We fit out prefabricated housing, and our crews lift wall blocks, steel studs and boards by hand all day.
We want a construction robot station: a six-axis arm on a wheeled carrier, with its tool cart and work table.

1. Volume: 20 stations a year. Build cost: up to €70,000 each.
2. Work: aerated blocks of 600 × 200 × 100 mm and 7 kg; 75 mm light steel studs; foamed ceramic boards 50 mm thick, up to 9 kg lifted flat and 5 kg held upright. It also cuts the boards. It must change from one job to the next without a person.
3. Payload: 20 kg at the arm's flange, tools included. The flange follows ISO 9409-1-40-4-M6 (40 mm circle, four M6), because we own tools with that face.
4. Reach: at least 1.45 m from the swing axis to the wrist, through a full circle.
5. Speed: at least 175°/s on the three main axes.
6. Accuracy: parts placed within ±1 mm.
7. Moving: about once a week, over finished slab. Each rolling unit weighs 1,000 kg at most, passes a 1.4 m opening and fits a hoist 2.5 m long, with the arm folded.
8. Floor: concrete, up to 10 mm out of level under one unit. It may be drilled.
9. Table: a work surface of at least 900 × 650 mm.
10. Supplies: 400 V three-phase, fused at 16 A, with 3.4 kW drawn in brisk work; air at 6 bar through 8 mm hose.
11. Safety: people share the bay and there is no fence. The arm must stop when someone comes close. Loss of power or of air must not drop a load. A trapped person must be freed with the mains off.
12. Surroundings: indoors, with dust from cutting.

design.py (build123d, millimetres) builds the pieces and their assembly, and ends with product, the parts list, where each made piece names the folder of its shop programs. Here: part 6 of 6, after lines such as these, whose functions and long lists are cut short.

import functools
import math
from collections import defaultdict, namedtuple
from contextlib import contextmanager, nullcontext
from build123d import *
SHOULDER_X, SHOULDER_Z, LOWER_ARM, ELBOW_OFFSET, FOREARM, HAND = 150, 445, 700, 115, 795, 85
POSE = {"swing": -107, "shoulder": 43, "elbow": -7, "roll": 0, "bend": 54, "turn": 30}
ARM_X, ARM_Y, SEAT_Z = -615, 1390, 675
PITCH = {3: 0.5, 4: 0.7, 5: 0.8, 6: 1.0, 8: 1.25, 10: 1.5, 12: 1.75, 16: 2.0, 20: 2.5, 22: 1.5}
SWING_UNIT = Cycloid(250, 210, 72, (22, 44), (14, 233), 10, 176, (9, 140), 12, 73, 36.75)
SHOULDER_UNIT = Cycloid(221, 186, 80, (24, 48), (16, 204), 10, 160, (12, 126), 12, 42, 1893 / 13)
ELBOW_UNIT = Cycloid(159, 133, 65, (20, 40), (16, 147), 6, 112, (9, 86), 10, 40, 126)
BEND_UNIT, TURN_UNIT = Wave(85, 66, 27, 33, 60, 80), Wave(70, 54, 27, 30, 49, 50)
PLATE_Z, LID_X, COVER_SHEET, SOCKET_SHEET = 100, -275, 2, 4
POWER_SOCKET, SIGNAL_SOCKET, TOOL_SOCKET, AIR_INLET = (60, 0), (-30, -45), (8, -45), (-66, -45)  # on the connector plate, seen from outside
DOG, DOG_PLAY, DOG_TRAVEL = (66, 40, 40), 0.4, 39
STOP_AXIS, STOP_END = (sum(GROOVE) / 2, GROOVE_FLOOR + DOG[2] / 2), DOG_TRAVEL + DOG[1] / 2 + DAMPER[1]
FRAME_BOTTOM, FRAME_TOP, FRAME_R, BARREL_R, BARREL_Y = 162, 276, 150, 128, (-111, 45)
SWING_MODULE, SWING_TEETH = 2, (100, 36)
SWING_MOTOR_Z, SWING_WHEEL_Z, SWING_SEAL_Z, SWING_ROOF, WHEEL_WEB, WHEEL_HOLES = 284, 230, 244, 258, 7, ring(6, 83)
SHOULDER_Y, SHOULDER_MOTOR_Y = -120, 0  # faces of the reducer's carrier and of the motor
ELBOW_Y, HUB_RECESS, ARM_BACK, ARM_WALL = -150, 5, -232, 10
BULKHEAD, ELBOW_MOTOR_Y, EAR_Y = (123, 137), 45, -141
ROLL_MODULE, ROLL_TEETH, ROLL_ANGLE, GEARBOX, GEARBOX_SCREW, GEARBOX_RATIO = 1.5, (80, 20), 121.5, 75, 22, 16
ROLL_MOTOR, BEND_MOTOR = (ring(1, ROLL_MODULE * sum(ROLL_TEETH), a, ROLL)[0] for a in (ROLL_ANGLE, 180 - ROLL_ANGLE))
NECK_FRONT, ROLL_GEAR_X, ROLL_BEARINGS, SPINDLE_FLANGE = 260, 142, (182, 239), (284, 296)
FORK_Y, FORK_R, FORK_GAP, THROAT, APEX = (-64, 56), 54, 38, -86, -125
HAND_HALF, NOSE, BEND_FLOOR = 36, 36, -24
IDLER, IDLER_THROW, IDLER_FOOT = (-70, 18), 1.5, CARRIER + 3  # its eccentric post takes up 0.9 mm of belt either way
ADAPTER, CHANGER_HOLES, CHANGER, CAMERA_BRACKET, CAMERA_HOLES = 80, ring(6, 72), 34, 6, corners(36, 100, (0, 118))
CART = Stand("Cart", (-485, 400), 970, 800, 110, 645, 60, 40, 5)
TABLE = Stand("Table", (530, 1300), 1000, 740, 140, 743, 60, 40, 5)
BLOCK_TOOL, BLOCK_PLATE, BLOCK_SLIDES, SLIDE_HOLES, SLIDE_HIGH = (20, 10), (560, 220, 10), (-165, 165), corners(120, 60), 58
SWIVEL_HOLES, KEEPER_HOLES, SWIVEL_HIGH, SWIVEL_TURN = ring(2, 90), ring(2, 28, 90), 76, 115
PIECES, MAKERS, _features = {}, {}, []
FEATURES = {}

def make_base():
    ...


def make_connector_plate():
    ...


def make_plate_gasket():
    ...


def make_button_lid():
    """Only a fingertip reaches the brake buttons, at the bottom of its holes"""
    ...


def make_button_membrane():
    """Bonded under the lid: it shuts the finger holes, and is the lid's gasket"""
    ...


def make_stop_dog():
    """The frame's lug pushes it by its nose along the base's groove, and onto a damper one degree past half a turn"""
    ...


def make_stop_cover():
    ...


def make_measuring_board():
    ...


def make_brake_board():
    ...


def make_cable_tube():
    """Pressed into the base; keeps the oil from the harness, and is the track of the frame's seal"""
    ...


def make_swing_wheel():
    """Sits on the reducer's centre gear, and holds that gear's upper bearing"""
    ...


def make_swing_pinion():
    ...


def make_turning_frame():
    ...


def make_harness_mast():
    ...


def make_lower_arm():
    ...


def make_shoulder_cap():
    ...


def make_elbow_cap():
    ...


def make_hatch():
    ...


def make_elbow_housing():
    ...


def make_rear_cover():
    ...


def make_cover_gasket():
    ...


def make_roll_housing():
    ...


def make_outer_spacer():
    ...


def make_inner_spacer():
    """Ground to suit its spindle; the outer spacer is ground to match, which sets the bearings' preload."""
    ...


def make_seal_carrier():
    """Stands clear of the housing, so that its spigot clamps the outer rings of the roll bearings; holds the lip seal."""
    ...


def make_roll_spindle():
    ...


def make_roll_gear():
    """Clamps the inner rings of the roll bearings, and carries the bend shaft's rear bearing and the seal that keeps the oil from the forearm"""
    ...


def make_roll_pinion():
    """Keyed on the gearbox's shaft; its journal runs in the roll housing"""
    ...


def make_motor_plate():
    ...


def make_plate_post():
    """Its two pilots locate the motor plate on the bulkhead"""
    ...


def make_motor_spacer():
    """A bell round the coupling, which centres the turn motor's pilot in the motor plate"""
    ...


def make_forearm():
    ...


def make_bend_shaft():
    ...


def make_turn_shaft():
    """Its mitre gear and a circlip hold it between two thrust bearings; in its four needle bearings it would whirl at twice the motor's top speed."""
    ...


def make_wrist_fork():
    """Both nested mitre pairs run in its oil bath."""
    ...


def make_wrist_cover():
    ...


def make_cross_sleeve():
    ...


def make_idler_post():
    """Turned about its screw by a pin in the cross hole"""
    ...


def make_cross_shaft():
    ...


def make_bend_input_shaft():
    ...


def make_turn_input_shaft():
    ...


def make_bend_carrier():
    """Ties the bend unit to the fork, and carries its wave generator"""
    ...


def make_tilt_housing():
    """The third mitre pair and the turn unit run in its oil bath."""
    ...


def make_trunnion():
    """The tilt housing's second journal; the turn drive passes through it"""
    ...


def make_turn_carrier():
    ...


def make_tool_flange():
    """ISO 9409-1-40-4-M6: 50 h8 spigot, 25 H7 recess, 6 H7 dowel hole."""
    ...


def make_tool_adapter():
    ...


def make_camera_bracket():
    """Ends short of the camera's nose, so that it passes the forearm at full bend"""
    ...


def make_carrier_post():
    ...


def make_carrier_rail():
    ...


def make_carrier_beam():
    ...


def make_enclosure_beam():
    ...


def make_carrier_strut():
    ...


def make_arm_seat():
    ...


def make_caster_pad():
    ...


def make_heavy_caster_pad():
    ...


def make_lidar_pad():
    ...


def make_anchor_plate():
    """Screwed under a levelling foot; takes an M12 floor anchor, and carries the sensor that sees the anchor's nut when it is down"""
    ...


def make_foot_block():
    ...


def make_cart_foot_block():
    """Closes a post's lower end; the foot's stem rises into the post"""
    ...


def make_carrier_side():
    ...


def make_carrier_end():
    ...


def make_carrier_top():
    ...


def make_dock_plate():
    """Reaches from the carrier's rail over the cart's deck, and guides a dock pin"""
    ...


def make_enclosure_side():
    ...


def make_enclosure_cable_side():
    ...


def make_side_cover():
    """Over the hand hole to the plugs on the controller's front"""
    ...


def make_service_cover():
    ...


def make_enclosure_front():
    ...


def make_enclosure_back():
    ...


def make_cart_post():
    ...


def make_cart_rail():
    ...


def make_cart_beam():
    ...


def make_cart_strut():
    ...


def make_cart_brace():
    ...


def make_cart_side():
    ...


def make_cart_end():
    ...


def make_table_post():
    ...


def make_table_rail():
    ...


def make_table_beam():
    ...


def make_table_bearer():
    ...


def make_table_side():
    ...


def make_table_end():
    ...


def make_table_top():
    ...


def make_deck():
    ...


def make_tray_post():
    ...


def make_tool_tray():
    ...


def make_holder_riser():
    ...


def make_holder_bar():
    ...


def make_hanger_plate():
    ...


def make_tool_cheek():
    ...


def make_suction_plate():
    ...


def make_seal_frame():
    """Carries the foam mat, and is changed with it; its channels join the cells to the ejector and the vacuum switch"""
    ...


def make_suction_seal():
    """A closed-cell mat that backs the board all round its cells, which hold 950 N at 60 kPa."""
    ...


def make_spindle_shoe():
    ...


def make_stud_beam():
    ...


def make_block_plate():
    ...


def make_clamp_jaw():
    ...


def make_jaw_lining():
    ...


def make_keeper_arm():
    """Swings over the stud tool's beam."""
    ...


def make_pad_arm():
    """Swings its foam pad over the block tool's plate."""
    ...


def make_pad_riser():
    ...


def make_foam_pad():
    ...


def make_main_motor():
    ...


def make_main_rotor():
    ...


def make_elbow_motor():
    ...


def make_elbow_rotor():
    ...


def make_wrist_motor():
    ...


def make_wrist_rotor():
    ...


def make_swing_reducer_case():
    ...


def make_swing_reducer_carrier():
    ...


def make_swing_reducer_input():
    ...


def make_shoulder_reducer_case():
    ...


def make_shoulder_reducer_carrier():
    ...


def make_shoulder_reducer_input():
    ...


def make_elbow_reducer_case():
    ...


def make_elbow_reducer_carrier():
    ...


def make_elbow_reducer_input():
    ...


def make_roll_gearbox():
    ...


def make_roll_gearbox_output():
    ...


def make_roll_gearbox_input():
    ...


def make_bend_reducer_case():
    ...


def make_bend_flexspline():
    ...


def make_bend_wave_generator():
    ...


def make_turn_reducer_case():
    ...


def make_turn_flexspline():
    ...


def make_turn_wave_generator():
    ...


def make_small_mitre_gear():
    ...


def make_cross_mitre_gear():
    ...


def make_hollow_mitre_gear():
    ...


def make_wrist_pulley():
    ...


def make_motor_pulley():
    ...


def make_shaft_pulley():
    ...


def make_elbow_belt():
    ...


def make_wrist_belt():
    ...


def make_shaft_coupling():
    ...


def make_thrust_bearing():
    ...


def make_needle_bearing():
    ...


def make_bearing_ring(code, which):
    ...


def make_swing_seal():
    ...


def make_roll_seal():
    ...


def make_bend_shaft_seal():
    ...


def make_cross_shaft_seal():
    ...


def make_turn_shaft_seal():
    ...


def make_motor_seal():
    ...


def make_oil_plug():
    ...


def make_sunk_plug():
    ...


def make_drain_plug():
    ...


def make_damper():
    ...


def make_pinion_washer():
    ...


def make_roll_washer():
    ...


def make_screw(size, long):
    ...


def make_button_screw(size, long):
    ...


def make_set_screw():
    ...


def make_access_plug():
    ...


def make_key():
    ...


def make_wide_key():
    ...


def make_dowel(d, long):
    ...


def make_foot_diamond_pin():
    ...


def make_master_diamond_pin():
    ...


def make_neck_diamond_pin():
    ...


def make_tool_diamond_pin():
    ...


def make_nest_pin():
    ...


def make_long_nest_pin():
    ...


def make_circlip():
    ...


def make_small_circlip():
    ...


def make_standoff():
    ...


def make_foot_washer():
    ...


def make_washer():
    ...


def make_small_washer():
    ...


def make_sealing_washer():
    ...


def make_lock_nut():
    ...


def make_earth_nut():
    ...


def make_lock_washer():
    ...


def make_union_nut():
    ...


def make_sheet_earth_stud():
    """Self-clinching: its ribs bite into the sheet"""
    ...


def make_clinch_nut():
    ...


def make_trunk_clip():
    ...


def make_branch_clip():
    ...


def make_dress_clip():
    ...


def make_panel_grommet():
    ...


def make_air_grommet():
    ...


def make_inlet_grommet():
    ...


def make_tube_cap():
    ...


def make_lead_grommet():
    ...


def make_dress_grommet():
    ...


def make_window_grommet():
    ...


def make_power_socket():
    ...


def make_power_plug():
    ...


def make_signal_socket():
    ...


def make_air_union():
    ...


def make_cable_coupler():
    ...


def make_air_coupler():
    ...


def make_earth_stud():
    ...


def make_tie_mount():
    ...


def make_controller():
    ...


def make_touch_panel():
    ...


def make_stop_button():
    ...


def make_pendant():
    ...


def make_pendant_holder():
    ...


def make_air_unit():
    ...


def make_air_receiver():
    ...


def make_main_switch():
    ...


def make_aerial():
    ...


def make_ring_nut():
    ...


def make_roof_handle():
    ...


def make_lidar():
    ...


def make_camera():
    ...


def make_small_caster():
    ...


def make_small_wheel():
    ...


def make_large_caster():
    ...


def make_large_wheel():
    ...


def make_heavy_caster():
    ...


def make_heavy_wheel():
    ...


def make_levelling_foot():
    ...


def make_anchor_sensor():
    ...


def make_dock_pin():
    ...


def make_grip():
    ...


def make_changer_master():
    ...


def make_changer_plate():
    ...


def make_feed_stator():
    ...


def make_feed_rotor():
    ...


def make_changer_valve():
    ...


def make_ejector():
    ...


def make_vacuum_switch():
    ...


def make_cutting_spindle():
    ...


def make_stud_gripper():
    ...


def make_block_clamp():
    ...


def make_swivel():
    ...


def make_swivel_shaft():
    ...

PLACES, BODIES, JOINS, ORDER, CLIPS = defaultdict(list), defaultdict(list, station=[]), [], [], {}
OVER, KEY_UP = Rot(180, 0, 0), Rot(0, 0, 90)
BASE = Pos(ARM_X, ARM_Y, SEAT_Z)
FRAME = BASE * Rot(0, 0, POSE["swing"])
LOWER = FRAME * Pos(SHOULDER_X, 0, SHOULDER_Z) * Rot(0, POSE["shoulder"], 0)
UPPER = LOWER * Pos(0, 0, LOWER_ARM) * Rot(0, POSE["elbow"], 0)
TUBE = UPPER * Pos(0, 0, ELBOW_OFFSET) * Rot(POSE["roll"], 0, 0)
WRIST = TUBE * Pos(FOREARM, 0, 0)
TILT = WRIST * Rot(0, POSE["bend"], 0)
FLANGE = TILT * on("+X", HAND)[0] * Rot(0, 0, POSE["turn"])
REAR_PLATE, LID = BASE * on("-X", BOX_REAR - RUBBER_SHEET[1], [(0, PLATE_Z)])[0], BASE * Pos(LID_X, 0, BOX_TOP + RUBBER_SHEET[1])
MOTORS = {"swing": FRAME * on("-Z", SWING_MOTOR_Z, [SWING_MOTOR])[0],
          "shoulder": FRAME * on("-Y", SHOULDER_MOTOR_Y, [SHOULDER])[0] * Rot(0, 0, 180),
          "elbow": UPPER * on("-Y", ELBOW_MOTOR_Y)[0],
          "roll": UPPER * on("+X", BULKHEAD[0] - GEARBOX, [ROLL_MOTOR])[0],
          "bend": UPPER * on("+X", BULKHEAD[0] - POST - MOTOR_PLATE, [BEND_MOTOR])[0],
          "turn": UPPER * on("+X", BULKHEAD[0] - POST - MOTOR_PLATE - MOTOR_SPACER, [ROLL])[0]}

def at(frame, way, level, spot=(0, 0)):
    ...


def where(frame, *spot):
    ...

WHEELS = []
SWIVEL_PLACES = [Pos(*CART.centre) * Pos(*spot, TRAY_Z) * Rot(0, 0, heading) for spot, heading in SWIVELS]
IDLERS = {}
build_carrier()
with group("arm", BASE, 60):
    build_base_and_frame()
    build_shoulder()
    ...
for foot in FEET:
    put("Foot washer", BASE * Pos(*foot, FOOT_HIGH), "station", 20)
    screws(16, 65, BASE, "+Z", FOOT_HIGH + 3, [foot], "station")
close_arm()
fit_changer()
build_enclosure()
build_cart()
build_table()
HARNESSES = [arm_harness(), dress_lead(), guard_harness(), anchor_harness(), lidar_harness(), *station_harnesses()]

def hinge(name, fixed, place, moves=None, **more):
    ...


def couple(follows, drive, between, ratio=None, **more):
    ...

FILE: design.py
def threads(name):
    return [{"male": f.kind == "male", "d": f.sizes["size"], "pitch": PITCH[f.sizes["size"]], "from": where(place, 0, 0, 0), "to": where(place, 0, 0, -f.sizes["thread"])}
            for f in FEATURES.get(name, ()) if f.kind in ("tap", "male") for place in f.places]


JOINTS = [
    hinge("swing", "station", at(BASE, "+Z", FRAME_BOTTOM), "frame"),
    hinge("shoulder", "frame", at(LOWER, "+Y", SHOULDER_Y + 40), "lower arm"),
    hinge("elbow", "lower arm", at(UPPER, "+Y", ELBOW_Y + 30)),
    hinge("roll", "elbow", at(TUBE, "+X", ROLL_BEARINGS[1]), "forearm"),
    hinge("bend", "forearm", at(WRIST, "+Y", 0), "hand"),
    hinge("turn", "hand", at(TILT, "+X", HAND - 20), "flange"),
    hinge("stop dog", "station", at(BASE, "+Y", 0, STOP_AXIS), type="slide", range=[-DOG_TRAVEL, DOG_TRAVEL]),
    hinge("swing wheel", "frame", at(FRAME, "+Z", SWING_WHEEL_Z)),
    hinge("swing rotor", "frame", MOTORS["swing"] * OVER),
    hinge("shoulder rotor", "frame", MOTORS["shoulder"] * OVER),
    hinge("elbow rotor", "elbow", MOTORS["elbow"] * OVER),
    hinge("roll pinion", "elbow", at(UPPER, "+X", BULKHEAD[0], ROLL_MOTOR)),
    hinge("roll rotor", "elbow", MOTORS["roll"]),
    hinge("bend input", "forearm", at(WRIST, "+Y", FORK_Y[0])),
    hinge("bend cross", "forearm", at(WRIST, "+Y", FORK_Y[0], (APEX, 0))),
    hinge("bend shaft", "forearm", at(TUBE, "+X", ROLL_GEAR_X)),
    hinge("bend rotor", "elbow", MOTORS["bend"]),
    hinge("turn input", "hand", at(TILT, "+X", NOSE)),
    hinge("turn stub", "hand", at(TILT, "+Y", HAND_HALF)),
    hinge("turn cross", "forearm", at(WRIST, "+Y", FORK_Y[1], (APEX, 0))),
    hinge("turn rotor", "forearm", MOTORS["turn"]),  # counted against the forearm, though its stator sits on the elbow
    *[hinge(name, "forearm", place * Pos(0, 0, IDLER_FOOT)) for name, place in IDLERS.items()],
    # The casters also swivel, and grippers, clamps, spindle and changer move within themselves
    *[hinge(f"wheel {k}", "station", place, holds_by=caster) for k, (place, caster) in enumerate(WHEELS, 1)],
    *[hinge(name, "station", place * Pos(0, 0, 50), range=[-SWIVEL_TURN, SWIVEL_TURN], holds_by=[f"Swivel-{k}", f"Swivel shaft-{k}"])
      for k, name, place in zip((1, 2), ("keeper arm", "pad arm"), SWIVEL_PLACES)],
]
COUPLES = [
    couple("swing wheel", "swing", ["Swing reducer input-1", "Swing reducer carrier-1"], SWING_UNIT.ratio, unit=True),
    couple("swing rotor", "swing wheel", ["Swing pinion-1", "Swing wheel-1"], -SWING_TEETH[0] / SWING_TEETH[1]),
    couple("shoulder rotor", "shoulder", ["Shoulder reducer input-1", "Shoulder reducer carrier-1"], SHOULDER_UNIT.ratio, unit=True),
    couple("elbow rotor", "elbow", ["Elbow reducer input-1", "Elbow reducer carrier-1"], -ELBOW_UNIT.ratio, unit=True),
    couple("roll pinion", "roll", ["Roll pinion-1", "Roll gear-1"], -ROLL_TEETH[0] / ROLL_TEETH[1]),
    couple("roll rotor", "roll pinion", ["Roll gearbox input-1", "Roll gearbox output-1"], GEARBOX_RATIO, unit=True),
    couple("bend input", "bend", ["Bend wave generator-1", "Bend flexspline-1"], -BEND_UNIT.ratio, unit=True),
    couple("bend cross", "bend input", ["Wrist pulley-3", "Wrist pulley-1"], belt="Wrist belt-1"),
    couple("bend shaft", "bend cross", ["Hollow mitre gear-1", "Cross mitre gear-1"], -1),
    couple("bend rotor", "bend shaft", ["Motor pulley-1", "Shaft pulley-1"], belt="Elbow belt-1"),
    couple("turn input", "turn", ["Turn wave generator-1", "Turn flexspline-1"], -TURN_UNIT.ratio, unit=True),
    couple("turn stub", "turn input", ["Small mitre gear-3", "Small mitre gear-2"], -1),
    couple("turn cross", "turn stub", ["Wrist pulley-4", "Wrist pulley-2"], belt="Wrist belt-2"),
    couple("turn rotor", "turn cross", ["Small mitre gear-1", "Small mitre gear-4"], 1),
]
# Rated and peak torque: the lesser of the reducer's rating and motor x ratio x 0.8. The turn motor follows the bend axis too
DRIVES = [
    {"joint": "swing", "by": ["Main motor-1", "Main rotor-1"], "rated": 775, "peak": 2280, "speed": 175, "brake": True},
    {"joint": "shoulder", "by": ["Main motor-2", "Main rotor-2"], "rated": 1100, "peak": 3000, "speed": 175, "brake": True},
    {"joint": "elbow", "by": ["Elbow motor-1", "Elbow rotor-1"], "rated": 410, "peak": 1020, "speed": 175, "brake": True},
    {"joint": "roll", "by": ["Wrist motor-1", "Wrist rotor-1"], "rated": 65, "peak": 190, "speed": 360, "brake": True},
    {"joint": "bend", "by": ["Wrist motor-2", "Wrist rotor-2"], "rated": 60, "peak": 96, "speed": 360, "brake": True, "with": "roll"},
    {"joint": "turn", "by": ["Wrist motor-3", "Wrist rotor-3"], "rated": 17, "peak": 39, "speed": 500, "brake": True, "with": "roll"},
]


def above(x, y, z, turn=0):
    """Joint values that hold the changer's face level at a point."""
    out = math.hypot(x - ARM_X, y - ARM_Y) - SHOULDER_X
    up = z + CHANGER + CAMERA_BRACKET + ADAPTER + HAND - SEAT_Z - SHOULDER_Z
    span, fore = math.hypot(out, up), math.hypot(FOREARM, ELBOW_OFFSET)
    shoulder = math.degrees(math.atan2(out, up) - math.acos((LOWER_ARM**2 + span**2 - fore**2) / (2 * LOWER_ARM * span)))
    elbow = 90 + math.degrees(math.atan2(ELBOW_OFFSET, FOREARM) - math.acos((LOWER_ARM**2 + fore**2 - span**2) / (2 * LOWER_ARM * fore)))
    angles = {"swing": math.degrees(math.atan2(y - ARM_Y, x - ARM_X)), "shoulder": shoulder, "elbow": elbow, "roll": 0, "bend": 90 - shoulder - elbow, "turn": turn}
    return {name: round(angle - POSE[name], 1) for name, angle in angles.items()}


BLOCK_NEST = (CART.centre[0] + BLOCK_TOOL[0], CART.centre[1] + BLOCK_TOOL[1])
SHOW = [
    {"move": above(*BLOCK_NEST, 1100), "seconds": 0.8},
    {"move": above(*BLOCK_NEST, 885), "seconds": 0.6},
    {"move": above(*BLOCK_NEST, 1200), "seconds": 0.6},
    {"move": above(*TABLE.centre, 1100, -200), "seconds": 1.2},
    {"move": above(*TABLE.centre, 850, 210), "seconds": 1.4},
    {"move": {**above(*TABLE.centre, 1250, 90), "roll": 90, "bend": -10}, "seconds": 0.9},
    {"move": dict.fromkeys(POSE, 0), "seconds": 1.4},
]

if __name__ == "__main__":
    assembly = Compound(children=[
        *[place * make_carrier_post() for place in PLACES["Carrier post"]],  # Carrier post
        *[place * make_carrier_rail() for place in PLACES["Carrier rail"]],  # Carrier rail
        *[place * make_carrier_beam() for place in PLACES["Carrier beam"]],  # Carrier beam
        *[place * make_carrier_strut() for place in PLACES["Carrier strut"]],  # Carrier strut
        *[place * make_enclosure_beam() for place in PLACES["Enclosure beam"]],  # Enclosure beam
        *[place * make_arm_seat() for place in PLACES["Arm seat"]],  # Arm seat
        *[place * make_foot_block() for place in PLACES["Foot block"]],  # Foot block
        *[place * make_cart_foot_block() for place in PLACES["Cart foot block"]],  # Cart foot block
        *[place * make_caster_pad() for place in PLACES["Caster pad"]],  # Caster pad
        *[place * make_heavy_caster_pad() for place in PLACES["Heavy caster pad"]],  # Heavy caster pad
        *[place * make_lidar_pad() for place in PLACES["Lidar pad"]],  # Lidar pad
        *[place * make_anchor_plate() for place in PLACES["Anchor plate"]],  # Anchor plate
        *[place * make_carrier_top() for place in PLACES["Carrier top"]],  # Carrier top
        *[place * make_dock_plate() for place in PLACES["Dock plate"]],  # Dock plate
        *[place * make_carrier_end() for place in PLACES["Carrier end"]],  # Carrier end
        *[place * make_carrier_side() for place in PLACES["Carrier side"]],  # Carrier side
        *[place * make_base() for place in PLACES["Base"]],  # Base
        *[place * make_cable_tube() for place in PLACES["Cable tube"]],  # Cable tube
        *[place * make_stop_dog() for place in PLACES["Stop dog"]],  # Stop dog
        *[place * make_stop_cover() for place in PLACES["Stop cover"]],  # Stop cover
        *[place * make_turning_frame() for place in PLACES["Turning frame"]],  # Turning frame
        *[place * make_swing_wheel() for place in PLACES["Swing wheel"]],  # Swing wheel
        *[place * make_swing_pinion() for place in PLACES["Swing pinion"]],  # Swing pinion
        *[place * make_harness_mast() for place in PLACES["Harness mast"]],  # Harness mast
        *[place * make_lower_arm() for place in PLACES["Lower arm"]],  # Lower arm
        *[place * make_elbow_housing() for place in PLACES["Elbow housing"]],  # Elbow housing
        *[place * make_roll_pinion() for place in PLACES["Roll pinion"]],  # Roll pinion
        *[place * make_roll_housing() for place in PLACES["Roll housing"]],  # Roll housing
        *[place * make_outer_spacer() for place in PLACES["Outer spacer"]],  # Outer spacer
        *[place * make_inner_spacer() for place in PLACES["Inner spacer"]],  # Inner spacer
        *[place * make_seal_carrier() for place in PLACES["Seal carrier"]],  # Seal carrier
        *[place * make_forearm() for place in PLACES["Forearm"]],  # Forearm
        *[place * make_roll_spindle() for place in PLACES["Roll spindle"]],  # Roll spindle
        *[place * make_roll_gear() for place in PLACES["Roll gear"]],  # Roll gear
        *[place * make_bend_shaft() for place in PLACES["Bend shaft"]],  # Bend shaft
        *[place * make_turn_shaft() for place in PLACES["Turn shaft"]],  # Turn shaft
        *[place * make_plate_post() for place in PLACES["Plate post"]],  # Plate post
        *[place * make_motor_plate() for place in PLACES["Motor plate"]],  # Motor plate
        *[place * make_motor_spacer() for place in PLACES["Motor spacer"]],  # Motor spacer
        *[place * make_wrist_fork() for place in PLACES["Wrist fork"]],  # Wrist fork
        *[place * make_tilt_housing() for place in PLACES["Tilt housing"]],  # Tilt housing
        *[place * make_bend_carrier() for place in PLACES["Bend carrier"]],  # Bend carrier
        *[place * make_bend_input_shaft() for place in PLACES["Bend input shaft"]],  # Bend input shaft
        *[place * make_turn_carrier() for place in PLACES["Turn carrier"]],  # Turn carrier
        *[place * make_turn_input_shaft() for place in PLACES["Turn input shaft"]],  # Turn input shaft
        *[place * make_tool_flange() for place in PLACES["Tool flange"]],  # Tool flange
        *[place * make_trunnion() for place in PLACES["Trunnion"]],  # Trunnion
        *[place * make_cross_shaft() for place in PLACES["Cross shaft"]],  # Cross shaft
        *[place * make_cross_sleeve() for place in PLACES["Cross sleeve"]],  # Cross sleeve
        *[place * make_idler_post() for place in PLACES["Idler post"]],  # Idler post
        *[place * make_wrist_cover() for place in PLACES["Wrist cover"]],  # Wrist cover
        *[place * make_shoulder_cap() for place in PLACES["Shoulder cap"]],  # Shoulder cap
        *[place * make_elbow_cap() for place in PLACES["Elbow cap"]],  # Elbow cap
        *[place * make_connector_plate() for place in PLACES["Connector plate"]],  # Connector plate
        *[place * make_plate_gasket() for place in PLACES["Plate gasket"]],  # Plate gasket
        *[place * make_measuring_board() for place in PLACES["Measuring board"]],  # Measuring board
        *[place * make_button_lid() for place in PLACES["Button lid"]],  # Button lid
        *[place * make_button_membrane() for place in PLACES["Button membrane"]],  # Button membrane
        *[place * make_brake_board() for place in PLACES["Brake board"]],  # Brake board
        *[place * make_hatch() for place in PLACES["Hatch"]],  # Hatch
        *[place * make_cover_gasket() for place in PLACES["Cover gasket"]],  # Cover gasket
        *[place * make_rear_cover() for place in PLACES["Rear cover"]],  # Rear cover
        *[place * make_tool_adapter() for place in PLACES["Tool adapter"]],  # Tool adapter
        *[place * make_camera_bracket() for place in PLACES["Camera bracket"]],  # Camera bracket
        *[place * make_enclosure_side() for place in PLACES["Enclosure side"]],  # Enclosure side
        *[place * make_enclosure_front() for place in PLACES["Enclosure front"]],  # Enclosure front
        *[place * make_enclosure_back() for place in PLACES["Enclosure back"]],  # Enclosure back
        *[place * make_enclosure_cable_side() for place in PLACES["Enclosure cable side"]],  # Enclosure cable side
        *[place * make_side_cover() for place in PLACES["Side cover"]],  # Side cover
        *[place * make_service_cover() for place in PLACES["Service cover"]],  # Service cover
        *[place * make_cart_post() for place in PLACES["Cart post"]],  # Cart post
        *[place * make_cart_rail() for place in PLACES["Cart rail"]],  # Cart rail
        *[place * make_cart_beam() for place in PLACES["Cart beam"]],  # Cart beam
        *[place * make_cart_strut() for place in PLACES["Cart strut"]],  # Cart strut
        *[place * make_cart_brace() for place in PLACES["Cart brace"]],  # Cart brace
        *[place * make_cart_end() for place in PLACES["Cart end"]],  # Cart end
        *[place * make_cart_side() for place in PLACES["Cart side"]],  # Cart side
        *[place * make_deck() for place in PLACES["Deck"]],  # Deck
        *[place * make_tray_post() for place in PLACES["Tray post"]],  # Tray post
        *[place * make_holder_riser() for place in PLACES["Holder riser"]],  # Holder riser
        *[place * make_holder_bar() for place in PLACES["Holder bar"]],  # Holder bar
        *[place * make_tool_tray() for place in PLACES["Tool tray"]],  # Tool tray
        *[place * make_hanger_plate() for place in PLACES["Hanger plate"]],  # Hanger plate
        *[place * make_tool_cheek() for place in PLACES["Tool cheek"]],  # Tool cheek
        *[place * make_suction_plate() for place in PLACES["Suction plate"]],  # Suction plate
        *[place * make_seal_frame() for place in PLACES["Seal frame"]],  # Seal frame
        *[place * make_suction_seal() for place in PLACES["Suction seal"]],  # Suction seal
        *[place * make_spindle_shoe() for place in PLACES["Spindle shoe"]],  # Spindle shoe
        *[place * make_stud_beam() for place in PLACES["Stud beam"]],  # Stud beam
        *[place * make_block_plate() for place in PLACES["Block plate"]],  # Block plate
        *[place * make_clamp_jaw() for place in PLACES["Clamp jaw"]],  # Clamp jaw
        *[place * make_jaw_lining() for place in PLACES["Jaw lining"]],  # Jaw lining
        *[place * make_keeper_arm() for place in PLACES["Keeper arm"]],  # Keeper arm
        *[place * make_pad_riser() for place in PLACES["Pad riser"]],  # Pad riser
        *[place * make_pad_arm() for place in PLACES["Pad arm"]],  # Pad arm
        *[place * make_foam_pad() for place in PLACES["Foam pad"]],  # Foam pad
        *[place * make_table_post() for place in PLACES["Table post"]],  # Table post
        *[place * make_table_rail() for place in PLACES["Table rail"]],  # Table rail
        *[place * make_table_beam() for place in PLACES["Table beam"]],  # Table beam
        *[place * make_table_bearer() for place in PLACES["Table bearer"]],  # Table bearer
        *[place * make_table_end() for place in PLACES["Table end"]],  # Table end
        *[place * make_table_side() for place in PLACES["Table side"]],  # Table side
        *[place * make_table_top() for place in PLACES["Table top"]],  # Table top
        *[place * make_dowel(8, 20) for place in PLACES["Dowel 8x20"]],  # Dowel 8x20
        *[place * make_foot_diamond_pin() for place in PLACES["Diamond pin 8x20"]],  # Diamond pin 8x20
        *[place * make_large_caster() for place in PLACES["Large caster"]],  # Large caster
        *[place * make_large_wheel() for place in PLACES["Large wheel"]],  # Large wheel
        *[place * make_heavy_caster() for place in PLACES["Heavy caster"]],  # Heavy caster
        *[place * make_heavy_wheel() for place in PLACES["Heavy wheel"]],  # Heavy wheel
        *[place * make_screw(8, 12) for place in PLACES["Screw M8x12"]],  # Screw M8x12
        *[place * make_levelling_foot() for place in PLACES["Levelling foot"]],  # Levelling foot
        *[place * make_screw(8, 16) for place in PLACES["Screw M8x16"]],  # Screw M8x16
        *[place * make_lock_nut() for place in PLACES["Lock nut"]],  # Lock nut
        *[place * make_lidar() for place in PLACES["Lidar"]],  # Lidar
        *[place * make_anchor_sensor() for place in PLACES["Anchor sensor"]],  # Anchor sensor
        *[place * make_air_receiver() for place in PLACES["Air receiver"]],  # Air receiver
        *[place * make_sheet_earth_stud() for place in PLACES["Sheet earth stud"]],  # Sheet earth stud
        *[place * make_clinch_nut() for place in PLACES["Clinch nut"]],  # Clinch nut
        *[place * make_air_grommet() for place in PLACES["Air grommet"]],  # Air grommet
        *[place * make_panel_grommet() for place in PLACES["Panel grommet"]],  # Panel grommet
        *[place * make_tie_mount() for place in PLACES["Tie mount"]],  # Tie mount
        *[place * make_button_screw(5, 10) for place in PLACES["Button screw M5x10"]],  # Button screw M5x10
        *[place * make_screw(6, 20) for place in PLACES["Screw M6x20"]],  # Screw M6x20
        *[place * make_air_unit() for place in PLACES["Air unit"]],  # Air unit
        *[place * make_controller() for place in PLACES["Controller"]],  # Controller
        *[place * make_screw(6, 12) for place in PLACES["Screw M6x12"]],  # Screw M6x12
        *[place * make_earth_stud() for place in PLACES["Earth stud"]],  # Earth stud
        *[place * make_lock_washer() for place in PLACES["Lock washer"]],  # Lock washer
        *[place * make_earth_nut() for place in PLACES["Earth nut"]],  # Earth nut
        *[place * make_stop_button() for place in PLACES["Stop button"]],  # Stop button
        *[place * make_ring_nut() for place in PLACES["Ring nut"]],  # Ring nut
        *[place * make_trunk_clip() for place in PLACES["Trunk clip"]],  # Trunk clip
        *[place * make_screw(6, 10) for place in PLACES["Screw M6x10"]],  # Screw M6x10
        *[place * make_damper() for place in PLACES["Damper"]],  # Damper
        *[place * make_swing_seal() for place in PLACES["Swing seal"]],  # Swing seal
        *[place * make_swing_reducer_case() for place in PLACES["Swing reducer case"]],  # Swing reducer case
        *[place * make_swing_reducer_carrier() for place in PLACES["Swing reducer carrier"]],  # Swing reducer carrier
        *[place * make_swing_reducer_input() for place in PLACES["Swing reducer input"]],  # Swing reducer input
        *[place * make_screw(6, 16) for place in PLACES["Screw M6x16"]],  # Screw M6x16
        *[place * make_bearing_ring("6818", "outer") for place in PLACES["Bearing 6818 outer"]],  # Bearing 6818 outer
        *[place * make_bearing_ring("6818", "inner") for place in PLACES["Bearing 6818 inner"]],  # Bearing 6818 inner
        *[place * make_screw(10, 35) for place in PLACES["Screw M10x35"]],  # Screw M10x35
        *[place * make_screw(12, 40) for place in PLACES["Screw M12x40"]],  # Screw M12x40
        *[place * make_tube_cap() for place in PLACES["Tube cap"]],  # Tube cap
        *[place * make_oil_plug() for place in PLACES["Oil plug"]],  # Oil plug
        *[place * make_drain_plug() for place in PLACES["Drain plug"]],  # Drain plug
        *[place * make_sunk_plug() for place in PLACES["Sunk plug"]],  # Sunk plug
        *[place * make_main_motor() for place in PLACES["Main motor"]],  # Main motor
        *[place * make_main_rotor() for place in PLACES["Main rotor"]],  # Main rotor
        *[place * make_motor_seal() for place in PLACES["Motor seal"]],  # Motor seal
        *[place * make_pinion_washer() for place in PLACES["Pinion washer"]],  # Pinion washer
        *[place * make_screw(8, 20) for place in PLACES["Screw M8x20"]],  # Screw M8x20
        *[place * make_screw(8, 25) for place in PLACES["Screw M8x25"]],  # Screw M8x25
        *[place * make_branch_clip() for place in PLACES["Branch clip"]],  # Branch clip
        *[place * make_shoulder_reducer_case() for place in PLACES["Shoulder reducer case"]],  # Shoulder reducer case
        *[place * make_shoulder_reducer_carrier() for place in PLACES["Shoulder reducer carrier"]],  # Shoulder reducer carrier
        *[place * make_screw(10, 40) for place in PLACES["Screw M10x40"]],  # Screw M10x40
        *[place * make_shoulder_reducer_input() for place in PLACES["Shoulder reducer input"]],  # Shoulder reducer input
        *[place * make_screw(8, 70) for place in PLACES["Screw M8x70"]],  # Screw M8x70
        *[place * make_bend_shaft_seal() for place in PLACES["Bend shaft seal"]],  # Bend shaft seal
        *[place * make_cross_shaft_seal() for place in PLACES["Cross shaft seal"]],  # Cross shaft seal
        *[place * make_turn_shaft_seal() for place in PLACES["Turn shaft seal"]],  # Turn shaft seal
        *[place * make_dowel(6, 16) for place in PLACES["Dowel 6x16"]],  # Dowel 6x16
        *[place * make_neck_diamond_pin() for place in PLACES["Diamond pin 6x16"]],  # Diamond pin 6x16
        *[place * make_roll_gearbox() for place in PLACES["Roll gearbox"]],  # Roll gearbox
        *[place * make_roll_gearbox_output() for place in PLACES["Roll gearbox output"]],  # Roll gearbox output
        *[place * make_roll_gearbox_input() for place in PLACES["Roll gearbox input"]],  # Roll gearbox input
        *[place * make_wrist_motor() for place in PLACES["Wrist motor"]],  # Wrist motor
        *[place * make_wrist_rotor() for place in PLACES["Wrist rotor"]],  # Wrist rotor
        *[place * make_set_screw() for place in PLACES["Set screw"]],  # Set screw
        *[place * make_screw(5, 16) for place in PLACES["Screw M5x16"]],  # Screw M5x16
        *[place * make_roll_washer() for place in PLACES["Roll washer"]],  # Roll washer
        *[place * make_screw(5, 12) for place in PLACES["Screw M5x12"]],  # Screw M5x12
        *[place * make_screw(5, 20) for place in PLACES["Screw M5x20"]],  # Screw M5x20
        *[place * make_bearing_ring("6805", "outer") for place in PLACES["Bearing 6805 outer"]],  # Bearing 6805 outer
        *[place * make_bearing_ring("6805", "inner") for place in PLACES["Bearing 6805 inner"]],  # Bearing 6805 inner
        *[place * make_bearing_ring("71914", "outer") for place in PLACES["Bearing 71914 outer"]],  # Bearing 71914 outer
        *[place * make_bearing_ring("71914", "inner") for place in PLACES["Bearing 71914 inner"]],  # Bearing 71914 inner
        *[place * make_roll_seal() for place in PLACES["Roll seal"]],  # Roll seal
        *[place * make_screw(6, 25) for place in PLACES["Screw M6x25"]],  # Screw M6x25
        *[place * make_screw(5, 30) for place in PLACES["Screw M5x30"]],  # Screw M5x30
        *[place * make_bearing_ring("6904", "outer") for place in PLACES["Bearing 6904 outer"]],  # Bearing 6904 outer
        *[place * make_bearing_ring("6904", "inner") for place in PLACES["Bearing 6904 inner"]],  # Bearing 6904 inner
        *[place * make_needle_bearing() for place in PLACES["Needle bearing"]],  # Needle bearing
        *[place * make_key() for place in PLACES["Key"]],  # Key
        *[place * make_wide_key() for place in PLACES["Wide key"]],  # Wide key
        *[place * make_hollow_mitre_gear() for place in PLACES["Hollow mitre gear"]],  # Hollow mitre gear
        *[place * make_circlip() for place in PLACES["Circlip"]],  # Circlip
        *[place * make_thrust_bearing() for place in PLACES["Thrust bearing"]],  # Thrust bearing
        *[place * make_small_mitre_gear() for place in PLACES["Small mitre gear"]],  # Small mitre gear
        *[place * make_screw(8, 30) for place in PLACES["Screw M8x30"]],  # Screw M8x30
        *[place * make_shaft_pulley() for place in PLACES["Shaft pulley"]],  # Shaft pulley
        *[place * make_small_circlip() for place in PLACES["Small circlip"]],  # Small circlip
        *[place * make_small_washer() for place in PLACES["Washer M4"]],  # Washer M4
        *[place * make_screw(4, 16) for place in PLACES["Screw M4x16"]],  # Screw M4x16
        *[place * make_motor_pulley() for place in PLACES["Motor pulley"]],  # Motor pulley
        *[place * make_elbow_belt() for place in PLACES["Elbow belt"]],  # Elbow belt
        *[place * make_screw(6, 40) for place in PLACES["Screw M6x40"]],  # Screw M6x40
        *[place * make_shaft_coupling() for place in PLACES["Shaft coupling"]],  # Shaft coupling
        *[place * make_screw(5, 65) for place in PLACES["Screw M5x65"]],  # Screw M5x65
        *[place * make_access_plug() for place in PLACES["Access plug"]],  # Access plug
        *[place * make_dress_clip() for place in PLACES["Dress clip"]],  # Dress clip
        *[place * make_inlet_grommet() for place in PLACES["Inlet grommet"]],  # Inlet grommet
        *[place * make_bearing_ring("3900", "outer") for place in PLACES["Bearing 3900 outer"]],  # Bearing 3900 outer
        *[place * make_bearing_ring("3900", "inner") for place in PLACES["Bearing 3900 inner"]],  # Bearing 3900 inner
        *[place * make_bend_wave_generator() for place in PLACES["Bend wave generator"]],  # Bend wave generator
        *[place * make_wrist_pulley() for place in PLACES["Wrist pulley"]],  # Wrist pulley
        *[place * make_bend_reducer_case() for place in PLACES["Bend reducer case"]],  # Bend reducer case
        *[place * make_bend_flexspline() for place in PLACES["Bend flexspline"]],  # Bend flexspline
        *[place * make_turn_wave_generator() for place in PLACES["Turn wave generator"]],  # Turn wave generator
        *[place * make_turn_reducer_case() for place in PLACES["Turn reducer case"]],  # Turn reducer case
        *[place * make_turn_flexspline() for place in PLACES["Turn flexspline"]],  # Turn flexspline
        *[place * make_screw(3, 40) for place in PLACES["Screw M3x40"]],  # Screw M3x40
        *[place * make_screw(4, 12) for place in PLACES["Screw M4x12"]],  # Screw M4x12
        *[place * make_dowel(6, 12) for place in PLACES["Dowel 6x12"]],  # Dowel 6x12
        *[place * make_tool_diamond_pin() for place in PLACES["Diamond pin 6x12"]],  # Diamond pin 6x12
        *[place * make_bearing_ring("6814", "outer") for place in PLACES["Bearing 6814 outer"]],  # Bearing 6814 outer
        *[place * make_bearing_ring("6814", "inner") for place in PLACES["Bearing 6814 inner"]],  # Bearing 6814 inner
        *[place * make_bearing_ring("6900", "outer") for place in PLACES["Bearing 6900 outer"]],  # Bearing 6900 outer
        *[place * make_bearing_ring("6900", "inner") for place in PLACES["Bearing 6900 inner"]],  # Bearing 6900 inner
        *[place * make_screw(4, 25) for place in PLACES["Screw M4x25"]],  # Screw M4x25
        *[place * make_cross_mitre_gear() for place in PLACES["Cross mitre gear"]],  # Cross mitre gear
        *[place * make_wrist_belt() for place in PLACES["Wrist belt"]],  # Wrist belt
        *[place * make_bearing_ring("6200", "outer") for place in PLACES["Bearing 6200 outer"]],  # Bearing 6200 outer
        *[place * make_bearing_ring("6200", "inner") for place in PLACES["Bearing 6200 inner"]],  # Bearing 6200 inner
        *[place * make_screw(4, 30) for place in PLACES["Screw M4x30"]],  # Screw M4x30
        *[place * make_screw(4, 20) for place in PLACES["Screw M4x20"]],  # Screw M4x20
        *[place * make_elbow_reducer_case() for place in PLACES["Elbow reducer case"]],  # Elbow reducer case
        *[place * make_elbow_reducer_carrier() for place in PLACES["Elbow reducer carrier"]],  # Elbow reducer carrier
        *[place * make_screw(6, 30) for place in PLACES["Screw M6x30"]],  # Screw M6x30
        *[place * make_elbow_motor() for place in PLACES["Elbow motor"]],  # Elbow motor
        *[place * make_elbow_rotor() for place in PLACES["Elbow rotor"]],  # Elbow rotor
        *[place * make_elbow_reducer_input() for place in PLACES["Elbow reducer input"]],  # Elbow reducer input
        *[place * make_screw(8, 140) for place in PLACES["Screw M8x140"]],  # Screw M8x140
        *[place * make_foot_washer() for place in PLACES["Foot washer"]],  # Foot washer
        *[place * make_screw(16, 65) for place in PLACES["Screw M16x65"]],  # Screw M16x65
        *[place * make_standoff() for place in PLACES["Standoff"]],  # Standoff
        *[place * make_screw(3, 6) for place in PLACES["Screw M3x6"]],  # Screw M3x6
        *[place * make_power_socket() for place in PLACES["Power socket"]],  # Power socket
        *[place * make_screw(4, 8) for place in PLACES["Screw M4x8"]],  # Screw M4x8
        *[place * make_signal_socket() for place in PLACES["Signal socket"]],  # Signal socket
        *[place * make_air_union() for place in PLACES["Air union"]],  # Air union
        *[place * make_union_nut() for place in PLACES["Union nut"]],  # Union nut
        *[place * make_button_screw(5, 12) for place in PLACES["Button screw M5x12"]],  # Button screw M5x12
        *[place * make_power_plug() for place in PLACES["Power plug"]],  # Power plug
        *[place * make_cable_coupler() for place in PLACES["Cable coupler"]],  # Cable coupler
        *[place * make_air_coupler() for place in PLACES["Air coupler"]],  # Air coupler
        *[place * make_lead_grommet() for place in PLACES["Lead grommet"]],  # Lead grommet
        *[place * make_dress_grommet() for place in PLACES["Dress grommet"]],  # Dress grommet
        *[place * make_feed_rotor() for place in PLACES["Feed rotor"]],  # Feed rotor
        *[place * make_feed_stator() for place in PLACES["Feed stator"]],  # Feed stator
        *[place * make_changer_valve() for place in PLACES["Changer valve"]],  # Changer valve
        *[place * make_dowel(6, 20) for place in PLACES["Dowel 6x20"]],  # Dowel 6x20
        *[place * make_master_diamond_pin() for place in PLACES["Diamond pin 6x20"]],  # Diamond pin 6x20
        *[place * make_camera() for place in PLACES["Camera"]],  # Camera
        *[place * make_changer_master() for place in PLACES["Changer master"]],  # Changer master
        *[place * make_pendant_holder() for place in PLACES["Pendant holder"]],  # Pendant holder
        *[place * make_window_grommet() for place in PLACES["Window grommet"]],  # Window grommet
        *[place * make_touch_panel() for place in PLACES["Touch panel"]],  # Touch panel
        *[place * make_main_switch() for place in PLACES["Main switch"]],  # Main switch
        *[place * make_roof_handle() for place in PLACES["Roof handle"]],  # Roof handle
        *[place * make_pendant() for place in PLACES["Pendant"]],  # Pendant
        *[place * make_aerial() for place in PLACES["Aerial"]],  # Aerial
        *[place * make_small_caster() for place in PLACES["Small caster"]],  # Small caster
        *[place * make_small_wheel() for place in PLACES["Small wheel"]],  # Small wheel
        *[place * make_grip() for place in PLACES["Grip"]],  # Grip
        *[place * make_button_screw(5, 16) for place in PLACES["Button screw M5x16"]],  # Button screw M5x16
        *[place * make_washer() for place in PLACES["Washer M8"]],  # Washer M8
        *[place * make_screw(8, 55) for place in PLACES["Screw M8x55"]],  # Screw M8x55
        *[place * make_nest_pin() for place in PLACES["Nest pin"]],  # Nest pin
        *[place * make_button_screw(6, 20) for place in PLACES["Button screw M6x20"]],  # Button screw M6x20
        *[place * make_long_nest_pin() for place in PLACES["Long nest pin"]],  # Long nest pin
        *[place * make_ejector() for place in PLACES["Ejector"]],  # Ejector
        *[place * make_vacuum_switch() for place in PLACES["Vacuum switch"]],  # Vacuum switch
        *[place * make_sealing_washer() for place in PLACES["Sealing washer"]],  # Sealing washer
        *[place * make_changer_plate() for place in PLACES["Changer plate"]],  # Changer plate
        *[place * make_cutting_spindle() for place in PLACES["Cutting spindle"]],  # Cutting spindle
        *[place * make_stud_gripper() for place in PLACES["Stud gripper"]],  # Stud gripper
        *[place * make_button_screw(6, 30) for place in PLACES["Button screw M6x30"]],  # Button screw M6x30
        *[place * make_block_clamp() for place in PLACES["Block clamp"]],  # Block clamp
        *[place * make_button_screw(6, 16) for place in PLACES["Button screw M6x16"]],  # Button screw M6x16
        *[place * make_swivel() for place in PLACES["Swivel"]],  # Swivel
        *[place * make_swivel_shaft() for place in PLACES["Swivel shaft"]],  # Swivel shaft
        *[place * make_screw(5, 35) for place in PLACES["Screw M5x35"]],  # Screw M5x35
        *[place * make_dock_pin() for place in PLACES["Dock pin"]],  # Dock pin
    ])

    product = {
        "name": "Construction robot station",
        "yearly": 20,
        "pieces": {name: {**entry, **({"threads": threads(name)} if threads(name) else {})} for name, entry in PIECES.items()},
        "bodies": BODIES,  # carrier, cart, table and parked tools count as one body while the arm works
        # Dowels, keys, lip seals and h6 shafts are drawn at their nominal size; bearing rings and the cable tube are bonded as well as pressed
        # The arm's screws and set screws have thread lock, and the joint faces of its oil rooms and of the seal frame liquid gasket
        "joins": JOINS,
        # The ranges are the arm's own; the controller keeps it off the station, where the carrier ends the shoulder's at 134 degrees
        "joints": JOINTS,
        "stops": [{"joint": "stop dog", "at": side * DOG_TRAVEL, "between": ["Stop dog-1", f"Damper-{k}"]} for k, side in ((1, 1), (2, -1))],
        "followers": [{"joint": "stop dog", "between": ["Stop dog-1", "Turning frame-1"], "pushed": True}],
        "couples": COUPLES,
        "drives": DRIVES,

        # With changer and tool, the payload leaves 8.5 kg for a block (600 x 200 x 100, aerated: 7 kg), and for a board 11 kg lying or 7 kg upright
        "tools": [{"on": "Tool flange-1", "at": where(FLANGE, 0, 0, 0), "payload_kg": 20}],
        # Rails:
        #   400 V three-phase, 10 A, by the mains cable, through main switch, 16 A fuses and two contactors to the six drives
        #   24 V, 3 A, switched, to release the brakes; 24 V, fused 4 A, for rescue: never switched, and held up by the controller's battery with the mains off
        #   24 V, 2 A, for boards, sensors and panel; 5 V and 3.3 V, 0.2 A, made on the measuring board
        # Motors: drives 1 and 2 (5.5 A, 17 A peak), 3 (2.8 A, 8 A peak), 4 to 6 (1.1 A, 3.3 A peak), by motor cable and arm harness
        # Brakes: the safety board's release output, by the motor cable to the brake board, then by the arm harness
        # Rescue: with the enabling button held, each of the brake board's six buttons lets its brake go from the rescue rail, in any stop
        # Resolvers: by the arm harness to the measuring board, then by link and signal cable (RS-422) to the axis computer
        # Camera, valves, the changer's lock sensor and the vacuum switch: 24 V and Ethernet, by tool cable, arm harness, dress lead and the rotary feed, whose sub-base the valves plug into
        # Air: 6 bar from the site, by the air unit, receiver, arm harness, dress lead and rotary feed; the unit's pressure switch reports by the guard harness
        # A board is lifted only with the vacuum switch made, and is set down when that or the pressure switch opens; the receiver runs the ejector for 50 s more
        # Valves: their coils have a 24 V line of their own. Without it the changer stays locked, the spindle stops, the jaws stay shut and the ejector runs on
        # Earth: from the controller's bar to studs on carrier frame, top sheet and enclosure, and by the motor cable's leading contact to the socket's earth bars: plate, base and each motor
        # Motor plugs have hybrid inserts, with 630 V power contacts, and cable screens end on the plugs' shells
        # Lidars, touch panel and pendant: by their own cables. Any of six stop buttons, a lidar or the enabling switch drops both contactors, the brakes' release line and the valves' 24 V
        "harnesses": HARNESSES,
        "order": ORDER,
        "show": SHOW,
        # Mass: 272 kg for the arm, and an estimate of 800 kg for carrier, controller, tool cart and table
        # Unless all four anchor sensors are made, the safety board holds the arm to 250 mm/s, from which a stop leaves 5 J at most to rock it
        "spec": {"grams": 1_072_000, "volts": 400, "watts": 3400,
                 "loads": [{"on": "Tool flange-1", "newtons": 200, "way": [0, 0, -1], "at": where(FLANGE, 0, 0, 0)}],
                 # From the base's union the air goes on by hose to the changer and the coupled tool
                 "flows": [{"of": "air", "bar": 6, "in": where(REAR_PLATE, *AIR_INLET, SOCKET_SHEET + 10), "out": where(REAR_PLATE, *AIR_INLET, SOCKET_SHEET - 12), "bore": 5}]},
    }
